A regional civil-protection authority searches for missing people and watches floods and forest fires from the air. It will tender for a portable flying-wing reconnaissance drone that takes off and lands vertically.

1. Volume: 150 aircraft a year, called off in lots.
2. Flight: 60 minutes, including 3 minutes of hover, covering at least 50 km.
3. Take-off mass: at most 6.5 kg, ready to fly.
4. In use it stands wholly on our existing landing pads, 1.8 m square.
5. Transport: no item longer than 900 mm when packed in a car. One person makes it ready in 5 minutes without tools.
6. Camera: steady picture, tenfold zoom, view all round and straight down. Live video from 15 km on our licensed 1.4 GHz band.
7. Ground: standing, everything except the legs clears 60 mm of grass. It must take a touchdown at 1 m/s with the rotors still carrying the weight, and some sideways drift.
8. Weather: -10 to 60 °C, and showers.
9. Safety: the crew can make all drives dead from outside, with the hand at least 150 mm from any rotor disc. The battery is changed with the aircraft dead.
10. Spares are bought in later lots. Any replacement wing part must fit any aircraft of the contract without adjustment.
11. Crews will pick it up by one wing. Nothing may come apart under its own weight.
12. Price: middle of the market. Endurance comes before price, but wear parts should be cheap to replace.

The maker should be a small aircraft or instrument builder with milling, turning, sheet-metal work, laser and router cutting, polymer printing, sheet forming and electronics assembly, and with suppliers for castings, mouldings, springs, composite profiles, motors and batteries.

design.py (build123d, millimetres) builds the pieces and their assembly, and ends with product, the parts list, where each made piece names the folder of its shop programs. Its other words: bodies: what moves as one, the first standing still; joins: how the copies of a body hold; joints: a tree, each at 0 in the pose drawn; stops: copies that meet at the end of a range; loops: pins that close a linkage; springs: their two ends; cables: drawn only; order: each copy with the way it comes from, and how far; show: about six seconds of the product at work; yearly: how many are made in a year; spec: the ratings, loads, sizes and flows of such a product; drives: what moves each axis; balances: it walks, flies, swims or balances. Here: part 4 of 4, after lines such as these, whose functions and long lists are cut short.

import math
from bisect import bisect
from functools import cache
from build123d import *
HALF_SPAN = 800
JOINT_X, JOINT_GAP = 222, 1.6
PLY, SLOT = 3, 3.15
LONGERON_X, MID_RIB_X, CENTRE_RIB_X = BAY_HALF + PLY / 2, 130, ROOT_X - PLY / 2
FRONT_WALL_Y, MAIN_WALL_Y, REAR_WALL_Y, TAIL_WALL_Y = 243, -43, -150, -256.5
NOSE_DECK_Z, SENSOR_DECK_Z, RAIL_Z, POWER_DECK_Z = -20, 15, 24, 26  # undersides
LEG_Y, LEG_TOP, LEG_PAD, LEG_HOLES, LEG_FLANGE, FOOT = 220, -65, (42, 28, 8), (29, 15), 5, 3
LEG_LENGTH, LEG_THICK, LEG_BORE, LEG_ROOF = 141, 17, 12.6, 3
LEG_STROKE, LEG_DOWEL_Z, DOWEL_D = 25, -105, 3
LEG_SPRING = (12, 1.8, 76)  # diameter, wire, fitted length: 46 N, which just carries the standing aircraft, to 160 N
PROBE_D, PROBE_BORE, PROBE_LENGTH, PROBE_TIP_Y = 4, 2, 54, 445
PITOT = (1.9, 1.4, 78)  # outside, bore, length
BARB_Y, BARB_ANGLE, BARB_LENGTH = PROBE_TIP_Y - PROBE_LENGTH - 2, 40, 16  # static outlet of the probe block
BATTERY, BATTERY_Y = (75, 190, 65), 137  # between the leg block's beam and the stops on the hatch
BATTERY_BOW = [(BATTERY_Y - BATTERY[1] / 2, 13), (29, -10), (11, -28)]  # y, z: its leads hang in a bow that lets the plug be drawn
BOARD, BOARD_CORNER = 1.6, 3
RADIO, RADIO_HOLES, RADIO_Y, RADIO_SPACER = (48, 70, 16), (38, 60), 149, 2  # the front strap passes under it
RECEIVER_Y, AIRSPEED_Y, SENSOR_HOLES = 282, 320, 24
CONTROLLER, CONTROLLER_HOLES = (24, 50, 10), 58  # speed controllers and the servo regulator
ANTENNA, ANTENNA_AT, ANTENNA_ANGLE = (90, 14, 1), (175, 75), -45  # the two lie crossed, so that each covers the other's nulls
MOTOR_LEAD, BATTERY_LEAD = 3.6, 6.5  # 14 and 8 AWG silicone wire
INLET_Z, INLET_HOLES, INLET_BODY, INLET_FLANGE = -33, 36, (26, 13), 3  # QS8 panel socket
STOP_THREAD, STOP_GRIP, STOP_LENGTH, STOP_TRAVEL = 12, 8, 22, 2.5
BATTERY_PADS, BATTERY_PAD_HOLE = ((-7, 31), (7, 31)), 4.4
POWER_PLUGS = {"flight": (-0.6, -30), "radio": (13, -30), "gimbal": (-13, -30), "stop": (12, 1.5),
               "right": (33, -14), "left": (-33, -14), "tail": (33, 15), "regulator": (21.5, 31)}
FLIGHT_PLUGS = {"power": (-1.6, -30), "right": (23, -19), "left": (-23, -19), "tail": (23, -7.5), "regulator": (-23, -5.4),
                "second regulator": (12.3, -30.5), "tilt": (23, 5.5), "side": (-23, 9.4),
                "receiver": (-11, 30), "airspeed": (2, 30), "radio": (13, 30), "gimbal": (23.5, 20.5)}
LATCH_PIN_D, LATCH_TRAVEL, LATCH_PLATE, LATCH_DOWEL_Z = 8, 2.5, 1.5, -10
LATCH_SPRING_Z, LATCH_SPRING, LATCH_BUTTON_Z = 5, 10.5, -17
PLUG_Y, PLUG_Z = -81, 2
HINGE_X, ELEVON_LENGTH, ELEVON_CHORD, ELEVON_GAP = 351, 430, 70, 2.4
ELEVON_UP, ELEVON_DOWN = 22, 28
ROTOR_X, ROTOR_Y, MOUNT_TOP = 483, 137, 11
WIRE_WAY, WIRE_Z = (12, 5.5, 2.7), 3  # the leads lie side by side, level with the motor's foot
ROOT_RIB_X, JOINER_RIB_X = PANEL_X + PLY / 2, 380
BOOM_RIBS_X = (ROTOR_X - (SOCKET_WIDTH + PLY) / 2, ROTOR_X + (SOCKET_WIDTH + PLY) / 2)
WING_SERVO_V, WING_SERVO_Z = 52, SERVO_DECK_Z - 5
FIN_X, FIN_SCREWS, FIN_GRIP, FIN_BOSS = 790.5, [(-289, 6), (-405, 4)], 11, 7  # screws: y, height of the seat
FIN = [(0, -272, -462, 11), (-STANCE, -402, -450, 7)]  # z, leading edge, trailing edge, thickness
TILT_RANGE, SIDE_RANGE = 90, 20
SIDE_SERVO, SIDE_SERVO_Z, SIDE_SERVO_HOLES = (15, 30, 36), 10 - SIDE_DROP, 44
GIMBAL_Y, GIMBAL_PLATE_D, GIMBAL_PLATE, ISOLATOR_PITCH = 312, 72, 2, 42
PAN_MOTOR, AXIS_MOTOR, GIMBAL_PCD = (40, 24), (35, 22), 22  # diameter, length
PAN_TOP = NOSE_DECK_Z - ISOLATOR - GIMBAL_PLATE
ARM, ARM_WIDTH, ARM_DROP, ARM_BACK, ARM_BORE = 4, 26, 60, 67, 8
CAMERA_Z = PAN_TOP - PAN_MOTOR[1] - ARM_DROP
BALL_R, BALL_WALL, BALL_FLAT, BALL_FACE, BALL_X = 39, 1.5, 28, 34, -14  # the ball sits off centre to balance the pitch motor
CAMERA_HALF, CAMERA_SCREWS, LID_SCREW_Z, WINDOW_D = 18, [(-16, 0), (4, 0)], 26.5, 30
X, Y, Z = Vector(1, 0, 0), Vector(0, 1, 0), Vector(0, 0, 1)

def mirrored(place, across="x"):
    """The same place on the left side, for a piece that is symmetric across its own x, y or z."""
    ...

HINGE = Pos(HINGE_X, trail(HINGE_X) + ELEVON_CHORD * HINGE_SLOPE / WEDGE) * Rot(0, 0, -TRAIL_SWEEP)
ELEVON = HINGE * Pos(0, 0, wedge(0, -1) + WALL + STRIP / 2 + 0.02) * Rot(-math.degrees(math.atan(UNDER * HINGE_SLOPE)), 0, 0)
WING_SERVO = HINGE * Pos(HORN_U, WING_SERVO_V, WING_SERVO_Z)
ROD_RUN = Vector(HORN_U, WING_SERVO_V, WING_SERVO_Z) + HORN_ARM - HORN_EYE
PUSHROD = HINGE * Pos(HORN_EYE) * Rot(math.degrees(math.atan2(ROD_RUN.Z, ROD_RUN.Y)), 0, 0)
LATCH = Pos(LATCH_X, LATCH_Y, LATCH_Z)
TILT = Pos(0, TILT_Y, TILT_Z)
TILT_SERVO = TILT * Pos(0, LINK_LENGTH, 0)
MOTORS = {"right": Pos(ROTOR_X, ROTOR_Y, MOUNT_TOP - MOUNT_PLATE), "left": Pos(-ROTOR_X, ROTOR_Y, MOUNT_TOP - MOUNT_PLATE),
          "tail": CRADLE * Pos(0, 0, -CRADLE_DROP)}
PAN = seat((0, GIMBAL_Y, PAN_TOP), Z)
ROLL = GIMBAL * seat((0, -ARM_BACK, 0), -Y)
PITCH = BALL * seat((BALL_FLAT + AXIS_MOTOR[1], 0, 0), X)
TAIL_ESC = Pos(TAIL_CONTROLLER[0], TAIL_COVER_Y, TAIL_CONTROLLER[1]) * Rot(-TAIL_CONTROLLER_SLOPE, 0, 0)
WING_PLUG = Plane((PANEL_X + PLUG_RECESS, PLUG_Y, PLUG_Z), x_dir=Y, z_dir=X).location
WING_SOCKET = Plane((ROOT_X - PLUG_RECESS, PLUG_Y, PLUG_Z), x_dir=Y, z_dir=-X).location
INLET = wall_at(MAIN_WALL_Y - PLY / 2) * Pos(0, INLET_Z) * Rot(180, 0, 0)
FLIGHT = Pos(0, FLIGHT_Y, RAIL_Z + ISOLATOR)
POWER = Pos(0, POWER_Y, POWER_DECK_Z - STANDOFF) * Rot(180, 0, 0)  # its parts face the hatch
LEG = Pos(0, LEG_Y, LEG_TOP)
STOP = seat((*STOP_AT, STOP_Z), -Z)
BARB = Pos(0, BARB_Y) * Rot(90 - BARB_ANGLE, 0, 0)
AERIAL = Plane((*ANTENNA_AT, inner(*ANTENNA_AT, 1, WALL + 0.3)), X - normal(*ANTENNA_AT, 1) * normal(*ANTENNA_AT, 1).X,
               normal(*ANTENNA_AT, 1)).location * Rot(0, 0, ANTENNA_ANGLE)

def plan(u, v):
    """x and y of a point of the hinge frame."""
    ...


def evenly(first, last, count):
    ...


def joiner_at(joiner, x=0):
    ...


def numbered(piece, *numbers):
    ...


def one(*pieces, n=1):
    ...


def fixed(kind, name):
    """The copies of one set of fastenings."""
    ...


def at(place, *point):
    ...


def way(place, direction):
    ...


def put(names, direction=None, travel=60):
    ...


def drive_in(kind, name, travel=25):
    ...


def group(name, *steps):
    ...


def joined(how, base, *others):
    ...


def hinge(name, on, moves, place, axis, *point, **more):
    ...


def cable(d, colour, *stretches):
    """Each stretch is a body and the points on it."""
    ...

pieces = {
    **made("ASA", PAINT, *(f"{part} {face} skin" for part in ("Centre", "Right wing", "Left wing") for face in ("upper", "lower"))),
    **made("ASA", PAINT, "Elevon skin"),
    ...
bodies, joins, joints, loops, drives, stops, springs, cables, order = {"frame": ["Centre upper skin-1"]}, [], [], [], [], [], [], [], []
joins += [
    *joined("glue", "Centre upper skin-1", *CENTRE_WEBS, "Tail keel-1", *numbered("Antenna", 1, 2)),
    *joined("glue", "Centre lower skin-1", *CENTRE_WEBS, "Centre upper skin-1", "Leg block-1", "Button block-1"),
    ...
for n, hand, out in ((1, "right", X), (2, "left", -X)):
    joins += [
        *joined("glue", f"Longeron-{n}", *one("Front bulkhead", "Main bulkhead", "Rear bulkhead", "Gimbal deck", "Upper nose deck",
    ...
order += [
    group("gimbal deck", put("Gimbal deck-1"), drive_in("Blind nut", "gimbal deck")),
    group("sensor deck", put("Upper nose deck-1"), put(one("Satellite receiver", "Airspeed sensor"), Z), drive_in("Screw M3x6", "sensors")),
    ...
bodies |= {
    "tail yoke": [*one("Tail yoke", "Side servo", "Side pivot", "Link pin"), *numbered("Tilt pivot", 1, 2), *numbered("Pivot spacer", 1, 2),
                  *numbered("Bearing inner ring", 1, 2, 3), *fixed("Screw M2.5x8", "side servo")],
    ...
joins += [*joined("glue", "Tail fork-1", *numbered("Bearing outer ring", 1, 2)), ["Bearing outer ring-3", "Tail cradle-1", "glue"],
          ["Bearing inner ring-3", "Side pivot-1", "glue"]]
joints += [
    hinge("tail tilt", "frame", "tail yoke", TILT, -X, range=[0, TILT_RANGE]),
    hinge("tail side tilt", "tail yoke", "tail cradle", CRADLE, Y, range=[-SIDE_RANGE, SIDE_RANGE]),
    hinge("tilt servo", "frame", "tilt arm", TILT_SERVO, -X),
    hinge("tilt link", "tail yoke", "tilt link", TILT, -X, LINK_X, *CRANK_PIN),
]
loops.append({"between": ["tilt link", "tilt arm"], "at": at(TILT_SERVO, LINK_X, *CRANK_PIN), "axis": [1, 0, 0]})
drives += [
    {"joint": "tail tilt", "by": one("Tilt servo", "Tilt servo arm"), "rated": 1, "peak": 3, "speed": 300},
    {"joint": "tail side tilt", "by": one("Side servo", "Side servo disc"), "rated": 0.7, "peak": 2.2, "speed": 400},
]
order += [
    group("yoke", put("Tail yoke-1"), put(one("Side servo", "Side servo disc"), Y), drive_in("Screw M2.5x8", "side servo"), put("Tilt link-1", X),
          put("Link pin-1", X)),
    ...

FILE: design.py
# ---- Wing panels
for n, hand, out in ((1, "right", X), (2, "left", -X)):
    here = (lambda place: place) if n == 1 else mirrored
    sign, forward = out.X, way(here(HINGE), Y)
    outward = way(here(HINGE), out)
    own = ("wing upper skin", "wing lower skin", "servo cover", "tip fin", "tip block", "boom socket")
    upper, lower, cover, fin, block, socket = (f"{hand.title()} {piece}-1" for piece in own)
    ribs = one("Inner rib", "Joiner rib", "Inner boom rib", "Outer boom rib", "Outer rib", "Tip rib", n=n)
    bay_ribs, elevon_ribs = numbered("Bay rib", 2 * n - 1, 2 * n), numbered("Elevon rib", *range(4 * n - 3, 4 * n + 1))
    elevon_top, elevon_bottom = numbered("Elevon skin", 2 * n - 1, 2 * n)
    keepers, backing = numbered("Rod keeper", 2 * n - 1, 2 * n), f"Connector housing-{2 * n}"
    strips, stringers = [f"{hand.title()} {which} nose strip-1" for which in ("inner", "outer")], one("Front stringer", "Rear stringer", n=n)
    top_cap, bottom_cap = one("Upper spar cap", "Lower spar cap", n=n)
    sleeves, plugs = one("Main panel sleeve", "Rear panel sleeve", n=n), one("Main sleeve stop", "Rear sleeve stop", n=n)
    webs = [*ribs, *bay_ribs, *one("Panel root rib", "Spar", "Rear web", n=n), block, socket, *strips]
    sets = [("Blind nut", "deck"), ("Insert", "fin"), ("Connector screw", "plug"), ("Screw M3x6", "controller"),
            ("Screw M3x10", "servo"), ("Screw M3x10", "cover"), ("Insert", "brace"), ("Screw M3x10", "brace"),
            ("Motor screw", "motor"), ("Fin screw", "fin"), ("Cross bolt", "mount"), ("Cross bolt nut", "mount")]
    bodies |= {
        f"{hand} wing": [upper, lower, cover, fin, backing, f"Latch washer-{n}", *webs, *sleeves, *plugs, *stringers, top_cap, bottom_cap,
                         *(name for kind, where in sets for name in fixed(kind, f"{hand} {where}")),
                         *one("Panel deck", "Horn fairing", "Hinge strip", "Latch pin", "Latch nut", "Root plug", "Elevon servo", "Speed controller",
                              "Boom", "Boom filler", "Motor mount", "Motor stator", n=n)],
        f"{hand} latch": one("Latch plate", "Latch button", n=n),
        f"{hand} elevon": [elevon_top, elevon_bottom, *elevon_ribs, *one("Elevon spar", "Elevon horn", "Trailing strip", n=n)],
        f"{hand} servo arm": [f"Elevon servo arm-{n}"],
        f"{hand} pushrod": [f"Pushrod-{n}", *keepers],
    }
    joins += [
        *joined("glue", upper, *webs, *stringers, top_cap, f"Horn fairing-{n}"),
        *joined("glue", lower, *webs, bottom_cap, upper, f"Hinge strip-{n}"),
        *joined("glue", f"Panel deck-{n}", *one("Spar", "Rear web", n=n), *fixed("Blind nut", f"{hand} deck")),
        *joined("glue", f"Panel root rib-{n}", *sleeves, backing),
        *joined("glue", f"Spar-{n}", *ribs, top_cap, bottom_cap, block),
        *(join for stringer in stringers for join in joined("glue", stringer, *ribs[1:])),
        *joined("glue", f"Rear web-{n}", *bay_ribs),
        [block, f"Tip rib-{n}", "glue"],
        *joined("glue", f"Inner rib-{n}", *sleeves),
        *joined("glue", f"Joiner rib-{n}", *sleeves),
        *([plug, sleeve, "glue"] for plug, sleeve in zip(plugs, sleeves)),
        *joined("glue", socket, *one("Inner boom rib", "Outer boom rib", "Boom", n=n)),
        [f"Motor mount-{n}", f"Boom-{n}", "glue"],
        *joined("press", fin, *fixed("Insert", f"{hand} fin")),
        *joined("press", block, *fixed("Insert", f"{hand} brace")),
        *joined("glue", elevon_top, *elevon_ribs, *one("Elevon spar", "Elevon horn", "Trailing strip", n=n)),
        *joined("glue", elevon_bottom, *elevon_ribs, *one("Hinge strip", "Trailing strip", n=n)),
        *joined("glue", f"Elevon spar-{n}", *elevon_ribs, *one("Elevon horn", "Hinge strip", n=n)),
        *joined("clamp", f"Pushrod-{n}", *keepers),
    ]
    joints += [
        {"name": f"{hand} latch", "type": "slide", "on": "frame", "moves": f"{hand} latch", "at": at(here(LATCH)), "axis": [0, 0, 1],
         "range": [0, LATCH_TRAVEL]},
        {"name": f"{hand} wing release", "type": "slide", "on": "frame", "moves": f"{hand} wing", "at": at(joiner_at("main", sign * JOINT_X)),
         "axis": list(out), "range": [0, 170],
         "comes_out": True, "after": {f"{hand} latch": LATCH_TRAVEL}, "holds_by": one("Latch plate", "Latch pin", n=n)},
        hinge(f"{hand} elevon", f"{hand} wing", f"{hand} elevon", here(ELEVON), X, sign * ELEVON_LENGTH / 2, range=[-ELEVON_UP, ELEVON_DOWN],
              flexes=f"Hinge strip-{n}"),
        hinge(f"{hand} servo", f"{hand} wing", f"{hand} servo arm", here(WING_SERVO), X),
        hinge(f"{hand} pushrod", f"{hand} elevon", f"{hand} pushrod", here(PUSHROD), X),
    ]
    loops.append({"between": [f"{hand} pushrod", f"{hand} servo arm"], "at": at(here(PUSHROD), 0, ROD_RUN.length), "axis": list(outward)})
    stops += [{"joint": f"{hand} latch", "at": end, "between": one("Latch plate", "Latch dowel", n=n)} for end in (0, LATCH_TRAVEL)]
    springs.append({"copy": f"Latch spring-{n}", "from": [f"{hand} latch", at(here(LATCH), 0, 0, LATCH_SPRING_Z)],
                    "to": ["frame", at(here(LATCH), 0, 0, LATCH_SPRING_Z + LATCH_SPRING)]})
    drives.append({"joint": f"{hand} elevon", "by": one("Elevon servo", "Elevon servo arm", n=n), "rated": 0.25, "peak": 0.75, "speed": 400})
    rod_way = way(here(PUSHROD), Y)
    order += [
        group(f"{hand} panel root", put(f"Panel root rib-{n}"), put(backing, out),
              put(f"Latch pin-{n}", -out), put(f"Latch washer-{n}", out), put(f"Latch nut-{n}", out)),
        group(f"{hand} panel frame", put(f"Spar-{n}"), put(ribs, -Z), put(f"Panel deck-{n}", -forward, 20), put(f"Rear web-{n}", -forward, 8),
              drive_in("Blind nut", f"{hand} deck"), put(block, -Z), put([top_cap, *stringers], Z), put(bottom_cap, -Z),
              put(bay_ribs, -Z), put(socket, -Z), put(f"@{hand} panel root", -out), put(sleeves, -out, 180), put(plugs, out, 10)),
        group(f"{hand} elevon", put(elevon_bottom), put(f"Hinge strip-{n}", Z), put(f"Elevon spar-{n}", Z), put(elevon_ribs, way(here(ELEVON), Z)),
              put(f"Trailing strip-{n}", way(here(ELEVON), Z)), put(elevon_top, Z), put(f"Elevon horn-{n}", forward + Z),
              put(f"Pushrod-{n}", -outward, 300), put(keepers[0], outward, 300)),
        group(f"{hand} fin", put(fin), drive_in("Insert", f"{hand} fin")),
        # The motor's leads are threaded through the boom on the bench, and laid to the controller's bay while the wing is open
        group(f"{hand} boom", put(f"Boom-{n}"), put(f"Boom filler-{n}", Y), put(f"Motor mount-{n}", Y), drive_in("Cross bolt", f"{hand} mount", 30),
              drive_in("Cross bolt nut", f"{hand} mount"), put(one("Motor stator", "Motor rotor", n=n), -Z), drive_in("Motor screw", f"{hand} motor")),
        group(f"{hand} wing", put(upper), put(strips, -Z), put(f"@{hand} panel frame", -Z),
              put(f"@{hand} boom", Y, 150), put(f"@{hand} elevon", -rod_way, 140),
              put(lower, -Z), drive_in("Insert", f"{hand} brace"), put(f"Root plug-{n}", -out), drive_in("Connector screw", f"{hand} plug"),
              {"put": one("Elevon servo", "Elevon servo arm", n=n), "path": [list(outward * 7), [0, 0, -40]]},
              drive_in("Screw M3x10", f"{hand} servo"),
              {"put": keepers[1:], "path": [list(outward * 3.2), list(rod_way * -22), [0, 0, -40]]},
              put(f"Horn fairing-{n}", Z), put(f"Speed controller-{n}", -Z), drive_in("Screw M3x6", f"{hand} controller"),
              put(cover, -Z), drive_in("Screw M3x10", f"{hand} cover"), put(f"@{hand} fin", -Z),
              drive_in("Fin screw", f"{hand} fin"), drive_in("Screw M3x10", f"{hand} brace")),
    ]

# ---- Camera gimbal
bodies |= {
    "pan arm": [*one("Pan arm", "Pan rotor", "Slip ring core", "Gimbal stator", "Roll stop"), *fixed("Screw M2.5x8", "pan rotor"),
                *fixed("Screw M2.5x8", "roll stator")],
    "roll arm": [*one("Roll arm", "Gimbal rotor", "Pitch stop"), "Gimbal stator-2", *fixed("Screw M2.5x8", "roll rotor"),
                 *fixed("Screw M2.5x8", "pitch stator")],
    "camera": [*one("Camera shell", "Camera lid", "Zoom camera", "Camera window"), "Gimbal rotor-2", *fixed("Screw M2.5x6", "pitch rotor"),
               *fixed("Screw M2.5x8", "camera"), *fixed("Lid screw", "lid")],
}
# Slip ring and window are set in silicone, and can be pushed out
joins += [["Slip ring-1", "Pan stator-1", "glue"], ["Slip ring core-1", "Pan arm-1", "glue"], ["Camera window-1", "Camera shell-1", "glue"],
          ["Roll stop-1", "Pan arm-1", "glue"], ["Pitch stop-1", "Roll arm-1", "glue"]]
joints += [
    hinge("camera pan", "frame", "pan arm", PAN, Z, 0, 0, -12),
    hinge("camera roll", "pan arm", "roll arm", ROLL, -Z, 0, 0, -11, range=[-45, 45]),
    hinge("camera pitch", "roll arm", "camera", PITCH, Z, 0, 0, -11, range=[-90, 90]),
]
drives += [
    {"joint": "camera pan", "by": one("Pan stator", "Pan rotor"), "rated": 0.1, "peak": 0.2, "speed": 120},
    {"joint": "camera roll", "by": one("Gimbal stator", "Gimbal rotor"), "rated": 0.05, "peak": 0.12, "speed": 120},
    {"joint": "camera pitch", "by": one("Gimbal stator", "Gimbal rotor", n=2), "rated": 0.05, "peak": 0.12, "speed": 120},
]
order += [
    group("camera lid", put("Camera lid-1"), put("Zoom camera-1", X), drive_in("Screw M2.5x8", "camera")),
    group("camera", put("Camera shell-1"), put("Camera window-1", Y), put(one("Gimbal stator", "Gimbal rotor", n=2), X),
          drive_in("Screw M2.5x6", "pitch rotor", 60),
          put("@camera lid", -X), drive_in("Lid screw", "lid")),
    group("gimbal", put("Gimbal plate-1"), put(one("Pan stator", "Pan rotor"), -Z), drive_in("Screw M2.5x6", "pan stator"),
          put(one("Slip ring", "Slip ring core"), Z),
          put("Pan arm-1", -Z), drive_in("Screw M2.5x8", "pan rotor"), put(one("Gimbal stator", "Gimbal rotor"), -Z),
          drive_in("Screw M2.5x8", "roll stator"), put("Roll stop-1", -Y)),
    put(numbered("Isolator", 1, 2, 3, 4), -Z), put("@gimbal", -Z), drive_in("Screw M3x6", "gimbal"), put("Roll arm-1", -Z),
    drive_in("Screw M2.5x8", "roll rotor"), put("@camera", -Z, 80), drive_in("Screw M2.5x8", "pitch stator"), put("Pitch stop-1", X),
]

# ---- Avionics, legs, panels, battery and propellers
bodies |= {"leg plunger": one("Leg plunger", "Rubber foot"), "stop button": ["Stop button-1"]}
joints += [
    {"name": "nose leg", "type": "slide", "on": "frame", "moves": "leg plunger", "at": at(LEG, 0, 0, LEG_DOWEL_Z), "axis": [0, 0, 1],
     "range": [0, LEG_STROKE]},
    {"name": "stop button", "type": "slide", "on": "frame", "moves": "stop button", "at": at(STOP), "axis": [0, 0, 1], "range": [0, STOP_TRAVEL],
     "holds_by": one("Stop switch", "Stop button")},
]
stops += [{"joint": "nose leg", "at": end, "between": one("Leg plunger", "Leg dowel")} for end in (0, LEG_STROKE)]
springs.append({"copy": "Leg spring-1", "from": ["leg plunger", at(LEG, 0, 0, -LEG_ROOF - LEG_SPRING[2])], "to": ["frame", at(LEG, 0, 0, -LEG_ROOF)]})
order += [
    # The battery socket is soldered to the power board's leads on the bench; all other leads plug into the board from the hatch
    put("Power board-1", -Z, 100), drive_in("Screw M3x6", "power board", 90),
    {"put": ["QS8 socket-1"], "path": [[0, -17, 0], [0, 0, -60]]}, drive_in("Screw M3x6", "inlet"),
    # The tray's leads are plugged under the hatch, on their service loops; the straps stay threaded on it
    group("tray", put("Battery tray-1"), put(numbered("Board damper", 1, 2, 3, 4), Z), drive_in("Screw M3x6", "under tray"),
          put(numbered("Radio spacer", 1, 2, 3, 4), Z), put("Video radio-1", Z), drive_in("Screw M3x8", "radio"), put("Flight board-1", Z),
          drive_in("Screw M3x6", "flight board"), put(numbered("Foam pad", 1, 2, 3), -Z), {"put": numbered("Strap", 1, 2), "in_place": "threaded"}),
    {"put": ["@tray"], "path": [[0, -45.7, 0], [0, 0, -130]]}, drive_in("Screw M3x6", "tray", 100),
    group("nose leg", put("Nose leg-1"), put("Leg spring-1", -Z, 150), put("Leg plunger-1", -Z, 80), put("Leg dowel-1", X), put("Rubber foot-1", -Z)),
    put("@nose leg", -Z), drive_in("Screw M3x10", "leg"),
    *(group(f"{name.lower()} joiner", put(f"{name} joiner-1"), put(f"{name} joiner nose-1", X), put(f"{name} joiner nose-2", -X))
      for name in ("Main", "Rear")),
    put("@main joiner", X, 620), put("@rear joiner", X, 620),
    *(put(f"@{hand} wing", out, 180) | {"aside": {name: [0, 0, LATCH_TRAVEL] for name in bodies[f"{hand} latch"]}}
      for hand, out in (("right", X), ("left", -X))),
    {"put": ["Battery-1"], "path": [[0, 86 - BATTERY_Y, 0], [0, 0, -110]]},
    {"put": ["QS8 plug-1"], "path": [[0, 14, 0], [0, 0, -60]]},
    put("Hatch-1", -Z), drive_in("Thumb screw", "hatch"),
]
for n, (hand, carrier) in enumerate((("right", "right wing"), ("left", "left wing"), ("tail", "tail cradle")), 1):
    bodies[f"{hand} rotor"] = [f"{hand.title()} propeller-1", *one("Motor rotor", "Shaft washer", "Spinner nut", n=n)]
    joints.append(hinge(f"{hand} rotor", carrier, f"{hand} rotor", MOTORS[hand], Z, 0, 0, -20))
    drives.append({"joint": f"{hand} rotor", "by": one("Motor stator", "Motor rotor", n=n), "rated": 0.55, "peak": 0.8, "speed": 9500 * 6})
    order += [put(f"{hand.title()} propeller-1", -Z), put(f"Shaft washer-{n}", -Z), put(f"Spinner nut-{n}", -Z)]

# ---- Cables
# 22.2 V, 47 A in hover, 135 A peak: battery with its 150 A fuse, QS8-S plug, 8 AWG, power board with shunts and main switch.
#   The stop button holds that switch's gates: released, or with its lead broken, it cuts every drive. The battery is plugged,
#   and the hatch closed, with the aircraft dead.
# 22.2 V, 44 A peak each: a 60 A fuse, an XT60 and 14 AWG to each 60 A speed controller (to the wings through two 40 A contacts
#   a pole of the root connectors), and from each controller to its motor.
# 6 V, 10 A: a 10 A fuse and an XT30 to the regulator; from there two plugs of 6 A to the flight board's servo rail, and on to the
#   four servos (6 A plugs for the tail, 3 A for the elevons), each with its own position sensor.
# 12 V, 2 A: power board to the radio and, through the slip ring, to the gimbal's three drivers with their encoders, and the camera.
# 5 V, 1 A: power board to the flight board, and from there to the satellite receiver and the airspeed sensor.
# Motor leads end in bullet plugs, servo and sensor leads in keyed plugs. Plugs, ties and the sleeve round the tail's leads are
#   not drawn, and a lead of several cores is drawn as one
# On each board, like sockets that carry a supply have like pins. Flight board: regulator JST XA 4, wings XH 4, tail servos XH 5,
#   receiver GH 6, airspeed sensor GH 4. Power board: stop button GH 5, 12 V outlets GH 4. From board to board: GH 7.
# The flight board gives each speed controller its throttle signal; without it, or when disarmed, the motors stop.

def on(place, *point):
    return (place * Pos(*point)).position


def on_power(plug, rise=0.0):
    return on(POWER, *POWER_PLUGS[plug], BOARD + rise)


def on_flight(plug, rise=0.0):
    return on(FLIGHT, *FLIGHT_PLUGS[plug], BOARD + rise)


def in_wing(u, v, z):
    return (*plan(u, v), z)


def pair(d, colour, body, *points):
    """The same cable on the right and on the left."""
    return [cable(d, colour, (body.format(hand), *((sign * p.X, p.Y, p.Z) for p in map(Vector, points))))
            for hand, sign in (("right", 1), ("left", -1))]


def service_loop(x, y, z, radius, ahead=1):
    """One flat turn in a lead that runs forward (1) or aft (-1) through the point; its middle lies at x + radius."""
    return [(x + radius * (1 - math.cos(a)), y + ahead * abs(radius) * math.sin(a), z + ahead * (a - math.pi) / 2) for a in evenly(0, 2 * math.pi, 8)]


def under_joiner(x, radius, z):
    """Forward through the main bulkhead, under the joiner, and up behind the battery with a service loop."""
    return (x, MAIN_WALL_Y, -13), (x, -22, -14), (x, -6, -6), *service_loop(x, 14, z, radius)


for colour, s, pad in (("red", 1, BATTERY_PADS[0]), ("black", -1, BATTERY_PADS[1])):
    lane, x = -1.5 + 2 * s, pad[0]
    cables += [
        cable(BATTERY_LEAD, colour, ("frame", *((x, y, z) for y, z in BATTERY_BOW), on(INLET, x, 0, 36))),
        cable(BATTERY_LEAD, colour, ("frame", on(INLET, x, 0, -6), (x, -85, INLET_Z), (x, -108, -18), on(POWER, *pad, 12), on(POWER, *pad, BOARD))),
        *pair(MOTOR_LEAD, colour, "frame", *(on_power("right", rise) - Y * 3.6 * s for rise in (0, 17)), (LONGERON_X, -69 - 4 * s, -13),
              (70, -74 - 5 * s, -2), (MID_RIB_X, PLUG_Y - 9 * s, PLUG_Z), on(WING_SOCKET, -12 * s, 0, 7)),
        cable(MOTOR_LEAD, colour, ("frame", *(on_power("tail", rise) + Y * 3.6 * s for rise in (0, 17)), (29 + 2 * s, -114, -14),
                                   (22 + 2 * s, REAR_WALL_Y, -13), on(TAIL_ESC, 8 + 2 * s, CONTROLLER[1] / 2, 6))),
        cable(2.5, colour, ("frame", *(on_power("regulator", rise) + X * 2.5 * s for rise in (0, 15)), (15 + s, -124 - s, -12),
                            (-8, -135 - 1.4 * s, -13), (-20 + 1.4 * s, REAR_WALL_Y, -13), on(mirrored(TAIL_ESC), -8 + 1.4 * s, CONTROLLER[1] / 2, 6))),
        *pair(MOTOR_LEAD, colour, "{} wing", on(WING_PLUG, -12 * s, 0, 7), (262, -86 - 8 * s, 3), (300, -99 - 5 * s, 5),
              (338 - 7 * s, -125, 10.5), (JOINER_RIB_X, -152 - 5 * s, 2.5), (BOOM_RIBS_X[0], -178, lane), (BOOM_RIBS_X[1], -184, lane),
              in_wing(172, 84, lane), in_wing(202, 84, lane), in_wing(222, 75, lane)),
    ]
for k, (across, lane) in enumerate(((-3.7, 3.4), (3.7, -0.3), (0, -4))):
    drop = 3.8 * k
    wrap = 11 + drop  # the tail's leads pass over the tilt pivot, between fork and yoke, and slacken as the motor swings aft
    foot = Vector(-20.5, 0).rotate(Axis.Z, 11 * k - 33)
    cables += [
        *pair(MOTOR_LEAD, "black", "{} wing", in_wing(222, 88 - drop, -4), in_wing(204, 88, lane - 3), in_wing(172, 88, lane - 2.5),
              (BOOM_RIBS_X[1], -173.5, lane), (ROTOR_X + across + 2, -163, lane), (ROTOR_X + across, -149, lane / 2),
              (ROTOR_X + across, -125, 0), (ROTOR_X + across, 0, 1), *((ROTOR_X + across, ROTOR_Y - y, WIRE_Z) for y in (60, 45, 20.4))),
        cable(MOTOR_LEAD, "black", ("frame", on(TAIL_ESC, -2 - drop, -CONTROLLER[1] / 2, 8), (-1 - drop, -235 + k, -9),
                                    (-14 - k, -240 + drop, 6), (-17.5, -246 + drop / 2, 19 + drop), (-17.5, TAIL_WALL_Y - 4, 23 + drop),
                                    on(TILT, -17.5, 8, wrap + 1)),
              ("tail yoke", on(TILT, -17.5, -wrap, -2)),
              ("tail cradle", on(MOTORS["tail"], foot.X - 3.5, foot.Y - 5, 11), on(MOTORS["tail"], foot.X, foot.Y, -1))),
    ]
cables += [
    # Servo and throttle leads
    *pair(2.5, "orange", "frame", on_flight("right"), on_flight("right", 8) - Y * 8, *service_loop(21, 8, 43, -9, -1), (15, MAIN_WALL_Y, 41),
          (28, -64, 35), (39.5, -77, 32), (40.4, -84, 19), (LONGERON_X, -88, 8), (60, -86, 4), (MID_RIB_X, PLUG_Y, PLUG_Z), on(WING_SOCKET, 0, 0, 7)),
    *pair(2, "orange", "{} wing", on(WING_PLUG, 1, 0, 7), (262, -85, 3), (300, -98, 5), (340, -125, 10.5), (JOINER_RIB_X, -151, 2.5),
          (BOOM_RIBS_X[0], -183, -3.5), (BOOM_RIBS_X[1], -188, -3.5), in_wing(176, 84.6, -7), in_wing(202, 84.6, -7), in_wing(222, 70, -4)),
    *pair(2, "orange", "{} wing", on(WING_PLUG, -1, 0, 7), (262, -87, 3), (300, -100, 5), (336, -125, 10.5), (JOINER_RIB_X, -153, 2.5),
          (BOOM_RIBS_X[0], -183, 0), (BOOM_RIBS_X[1], -188, 0), in_wing(170, 80, -1.5), in_wing(182, WING_SERVO_V + 22, -1.5)),
    cable(2, "orange", ("frame", on(TAIL_ESC, -7, CONTROLLER[1] / 2, 6), (12, REAR_WALL_Y, -15), (19, -125, -19), (23, -80, -17),
                        *under_joiner(26, -9, 27), (29, 40, 42), on_flight("tail", 10) + Vector(3, -8), on_flight("tail"))),
    *(cable(2.5, "orange", ("frame", on(mirrored(TAIL_ESC), 8 + s, CONTROLLER[1] / 2, 6), (-15.5 + s, REAR_WALL_Y - 3, -9), (-18 + s, -125, -18),
                            (-21 + s, -80, -17), *under_joiner(-24 + s, 9, z), over, on_flight(plug, 11) - Vector(3, 6), on_flight(plug)))
      for plug, s, z, over in (("regulator", -1.3, 27, (-27, 40, 43)), ("second regulator", 1.3, 32, (-8, 32, 47)))),
    cable(2, "orange", ("frame", on_flight("tilt"), on_flight("tilt", 10) + Vector(-5, -8), (9, 40, 51), *service_loop(9, -14, 50, -9, -1),
                        (4, MAIN_WALL_Y, 43), (-4, -105, 36), (-8, -128, 24), (-19, REAR_WALL_Y, 12), on(TILT_SERVO, -24, 30, 0))),
    cable(2, "orange", ("frame", on_flight("side"), on_flight("side", 10) + Vector(5, -8), (-9, 40, 51), *service_loop(-9, -16, 45, 9, -1),
                        (-4, MAIN_WALL_Y, 42), (-9, -105, 36), (-13, -128, 24), (-22, REAR_WALL_Y, 15), (-20, -168, 25), (-16, -190, 30),
                        (-13.5, TAIL_WALL_Y, 27), on(TILT, -14.6, 8, 13)),
          ("tail yoke", *(on(TILT, *p) for p in ((-14.6, -12, -2), (-15.5, -15, -24), (-13, -13, -33.5), (-SIDE_SERVO[0] / 2, -9, -35))))),
    # Avionics
    cable(2, "grey", ("frame", on_power("stop"), on_power("stop", 18) + Y * 4, (19, MAIN_WALL_Y, -15), (26, -15, -16), (LONGERON_X, 18, -8),
                      (62, 70, 0), (92, 150, 10), on(STOP, 0, 0, -STOP_LENGTH - 8) - Y * 6, on(STOP, 0, 0, -STOP_LENGTH))),
    cable(3, "grey", ("frame", on_power("flight"), on_power("flight", 18) - Y, *under_joiner(-1, 10, 36), (-1, 32, 46), on_flight("power", 4))),
    cable(2.5, "red", ("frame", on_power("radio"), on_power("radio", 18) - Y, *under_joiner(14, 9, 15), (17, 30, 28), (17, 46, 48),
                       (15, 75, 52), (15, 112, 50), (15, 126, RAIL_Z + RADIO_SPACER + RADIO[2]))),
    cable(2.5, "red", ("frame", on_power("gimbal"), on_power("gimbal", 18) - Y, *under_joiner(-14, 9, 20)[:3], (-13, 14, 36), (-12, 40, 48),
                       (-9, 75, 53), (4, 150, 53), (10, 215, 52), (9, 236, 38), (8, 252, 13), (5, 272, 2), (3, 302, -6), (3, GIMBAL_Y, PAN_TOP + 4))),
    cable(2, "grey", ("frame", on_flight("gimbal"), on_flight("gimbal", 8) + Y * 9, (27, 150, 44), *service_loop(28, 205, 36, -13), (18, 232, 28),
                      (13, 248, 12), (9, 266, -1), (1, 299, -10), (0, GIMBAL_Y - 3, PAN_TOP + 4))),
    cable(2, "black", ("frame", (-3, RADIO_Y + RADIO[1] / 2, 31), *service_loop(-3, 205, 31, -13), (-5, 232, 27), (-6, 248, 13), (-5, 266, 3),
                       (-3, 302, -6), (-3, GIMBAL_Y, PAN_TOP + 4))),
    cable(2, "grey", ("frame", on_flight("radio"), on_flight("radio", 10) + Y * 9, (9, 126, RAIL_Z + RADIO_SPACER + RADIO[2]))),
    cable(2.5, "grey", ("frame", on_flight("receiver"), on_flight("receiver", 9) + Vector(1, 10), (-6, 175, 47), *service_loop(-6, 208, 41, -13),
                        (-6, FRONT_WALL_Y, 33), (-6, RECEIVER_Y - 21, 26))),
    cable(2, "grey", ("frame", on_flight("airspeed"), on_flight("airspeed", 9) + Y * 10, (2, 160, 47), *service_loop(2, 205, 44, 13),
                      (2, FRONT_WALL_Y, 39), (2, 304, 36), (2, AIRSPEED_Y - 2, SENSOR_DECK_Z + PLY + 10))),
    *pair(2, "black", "frame", (RADIO[0] / 2, RADIO_Y, 34), (LONGERON_X, RADIO_Y, 33), (62, 140, 18), *service_loop(70, 110, 6, 17, -1), (90, 84, 3),
          (MID_RIB_X, 84, 6), (160, 76, 14), on(AERIAL, 0, 0, -ANTENNA[2])),
    # Pitot and static hoses, pushed over their spigots
    cable(4, "white", ("frame", (-4, AIRSPEED_Y + 8, 23), (-3, 341, 18), (-1, 353, 4), (0, PROBE_TIP_Y - PITOT[2], 0))),
    cable(4, "white", ("frame", (4, AIRSPEED_Y + 8, 23), (2, 355, 22), on(BARB, 0, 0, BARB_LENGTH + 8), on(BARB, 0, 0, BARB_LENGTH))),
]
for colour, s in (("red", 0.8), ("black", -0.8)):  # from the slip ring along the gimbal's arms, past the stops, and through the hollow shafts
    under_arm = ARM_DROP - ARM - 1.5
    cables += [
        cable(1.4, colour, ("pan arm", *((x + s, GIMBAL_Y - back, CAMERA_Z + z)
                                         for x, back, z in ((0, 0, under_arm + 1.5), (0, 6, under_arm), (1, 35, under_arm), (4, 56, under_arm - 9),
                                                            (5, 64, under_arm - 26), (5, 62, AXIS_MOTOR[0] / 2 - 0.7))))),
        cable(1.4, colour, ("pan arm", (s, GIMBAL_Y - ARM_BACK + 3, CAMERA_Z + 6), (0, GIMBAL_Y - 55, CAMERA_Z + s)),
              ("roll arm", *((x, GIMBAL_Y - back, CAMERA_Z + z + s)
                             for x, back, z in ((0, 44, 0), (6, 39.5, 0), (22, 37, 3), (31, AXIS_MOTOR[0] / 2 - 0.7, 5))))),
        cable(1.4, colour, ("roll arm", (33, GIMBAL_Y - 6, CAMERA_Z + s), (24, GIMBAL_Y, CAMERA_Z + s)),
              ("camera", (12, GIMBAL_Y, CAMERA_Z + s), (BALL_X + CAMERA_HALF, GIMBAL_Y, CAMERA_Z + s))),
    ]


def spin(turns, lift=1):
    return {"right rotor": -360 * turns * lift, "left rotor": 360 * turns * lift, "tail rotor": -360 * turns}


product = {
    "name": "Portable VTOL flying-wing reconnaissance drone",
    "yearly": 150,
    "pieces": pieces,
    "bodies": bodies,
    "joins": joins,
    "joints": joints,
    "loops": loops,
    "stops": stops,
    "springs": springs,
    "drives": drives,
    "cables": cables,
    "order": order,
    "balances": True,
    "show": [
        {"move": {**spin(3), "tail side tilt": SIDE_RANGE}, "seconds": 0.8, "steady": True},
        {"move": {**spin(6), "tail side tilt": -SIDE_RANGE, "camera pitch": -30}, "seconds": 0.8, "steady": True},
        {"move": {**spin(8), "tail side tilt": 0}, "seconds": 0.5, "steady": True},
        {"move": {**spin(12), "tail tilt": TILT_RANGE, "right elevon": -15, "left elevon": -15, "camera pan": 90}, "seconds": 1.2, "steady": True},
        {"move": {"tail rotor": -360 * 16, "right elevon": -ELEVON_UP, "left elevon": ELEVON_DOWN, "camera pan": 200, "camera roll": 30,
                  "camera pitch": -80}, "seconds": 1, "steady": True},
        {"move": {"tail rotor": -360 * 20, "right elevon": ELEVON_DOWN, "left elevon": -ELEVON_UP, "camera pan": 310, "camera roll": -30,
                  "camera pitch": -40}, "seconds": 1, "steady": True},
        {"move": {**spin(24, 2 / 3), "tail tilt": 0, "right elevon": 0, "left elevon": 0, "camera pan": 360, "camera roll": 0, "camera pitch": 0},
         "seconds": 1.2, "steady": True},
    ],
    "spec": {
        "size": [2 * HALF_SPAN, None, 300], "grams": 5500, "use": "outdoor", "celsius": [-10, 60],
        "volts": 22.2, "watts": 270, "run_hours": 1,  # the mean of a flight: 3 minutes of hover at 1,030 W, the rest at 230 W
        # Full thrust of each rotor; a landing with drift, the nose leg's spring at full travel
        "loads": [
            *({"on": f"Motor stator-{n}", "newtons": 32, "way": [0, 0, 1]} for n in (1, 2, 3)),
            {"on": "Leg plunger-1", "newtons": 172, "way": [0, -0.4, 1], "at": [0, LEG_Y, FOOT]},
            *({"on": f"{hand} tip fin-1", "newtons": 32, "way": [-0.5, 0, 1], "at": [sign * FIN_X, (FIN[1][1] + FIN[1][2]) / 2, 0]}
              for hand, sign in (("Right", 1), ("Left", -1))),
        ],
    },
}
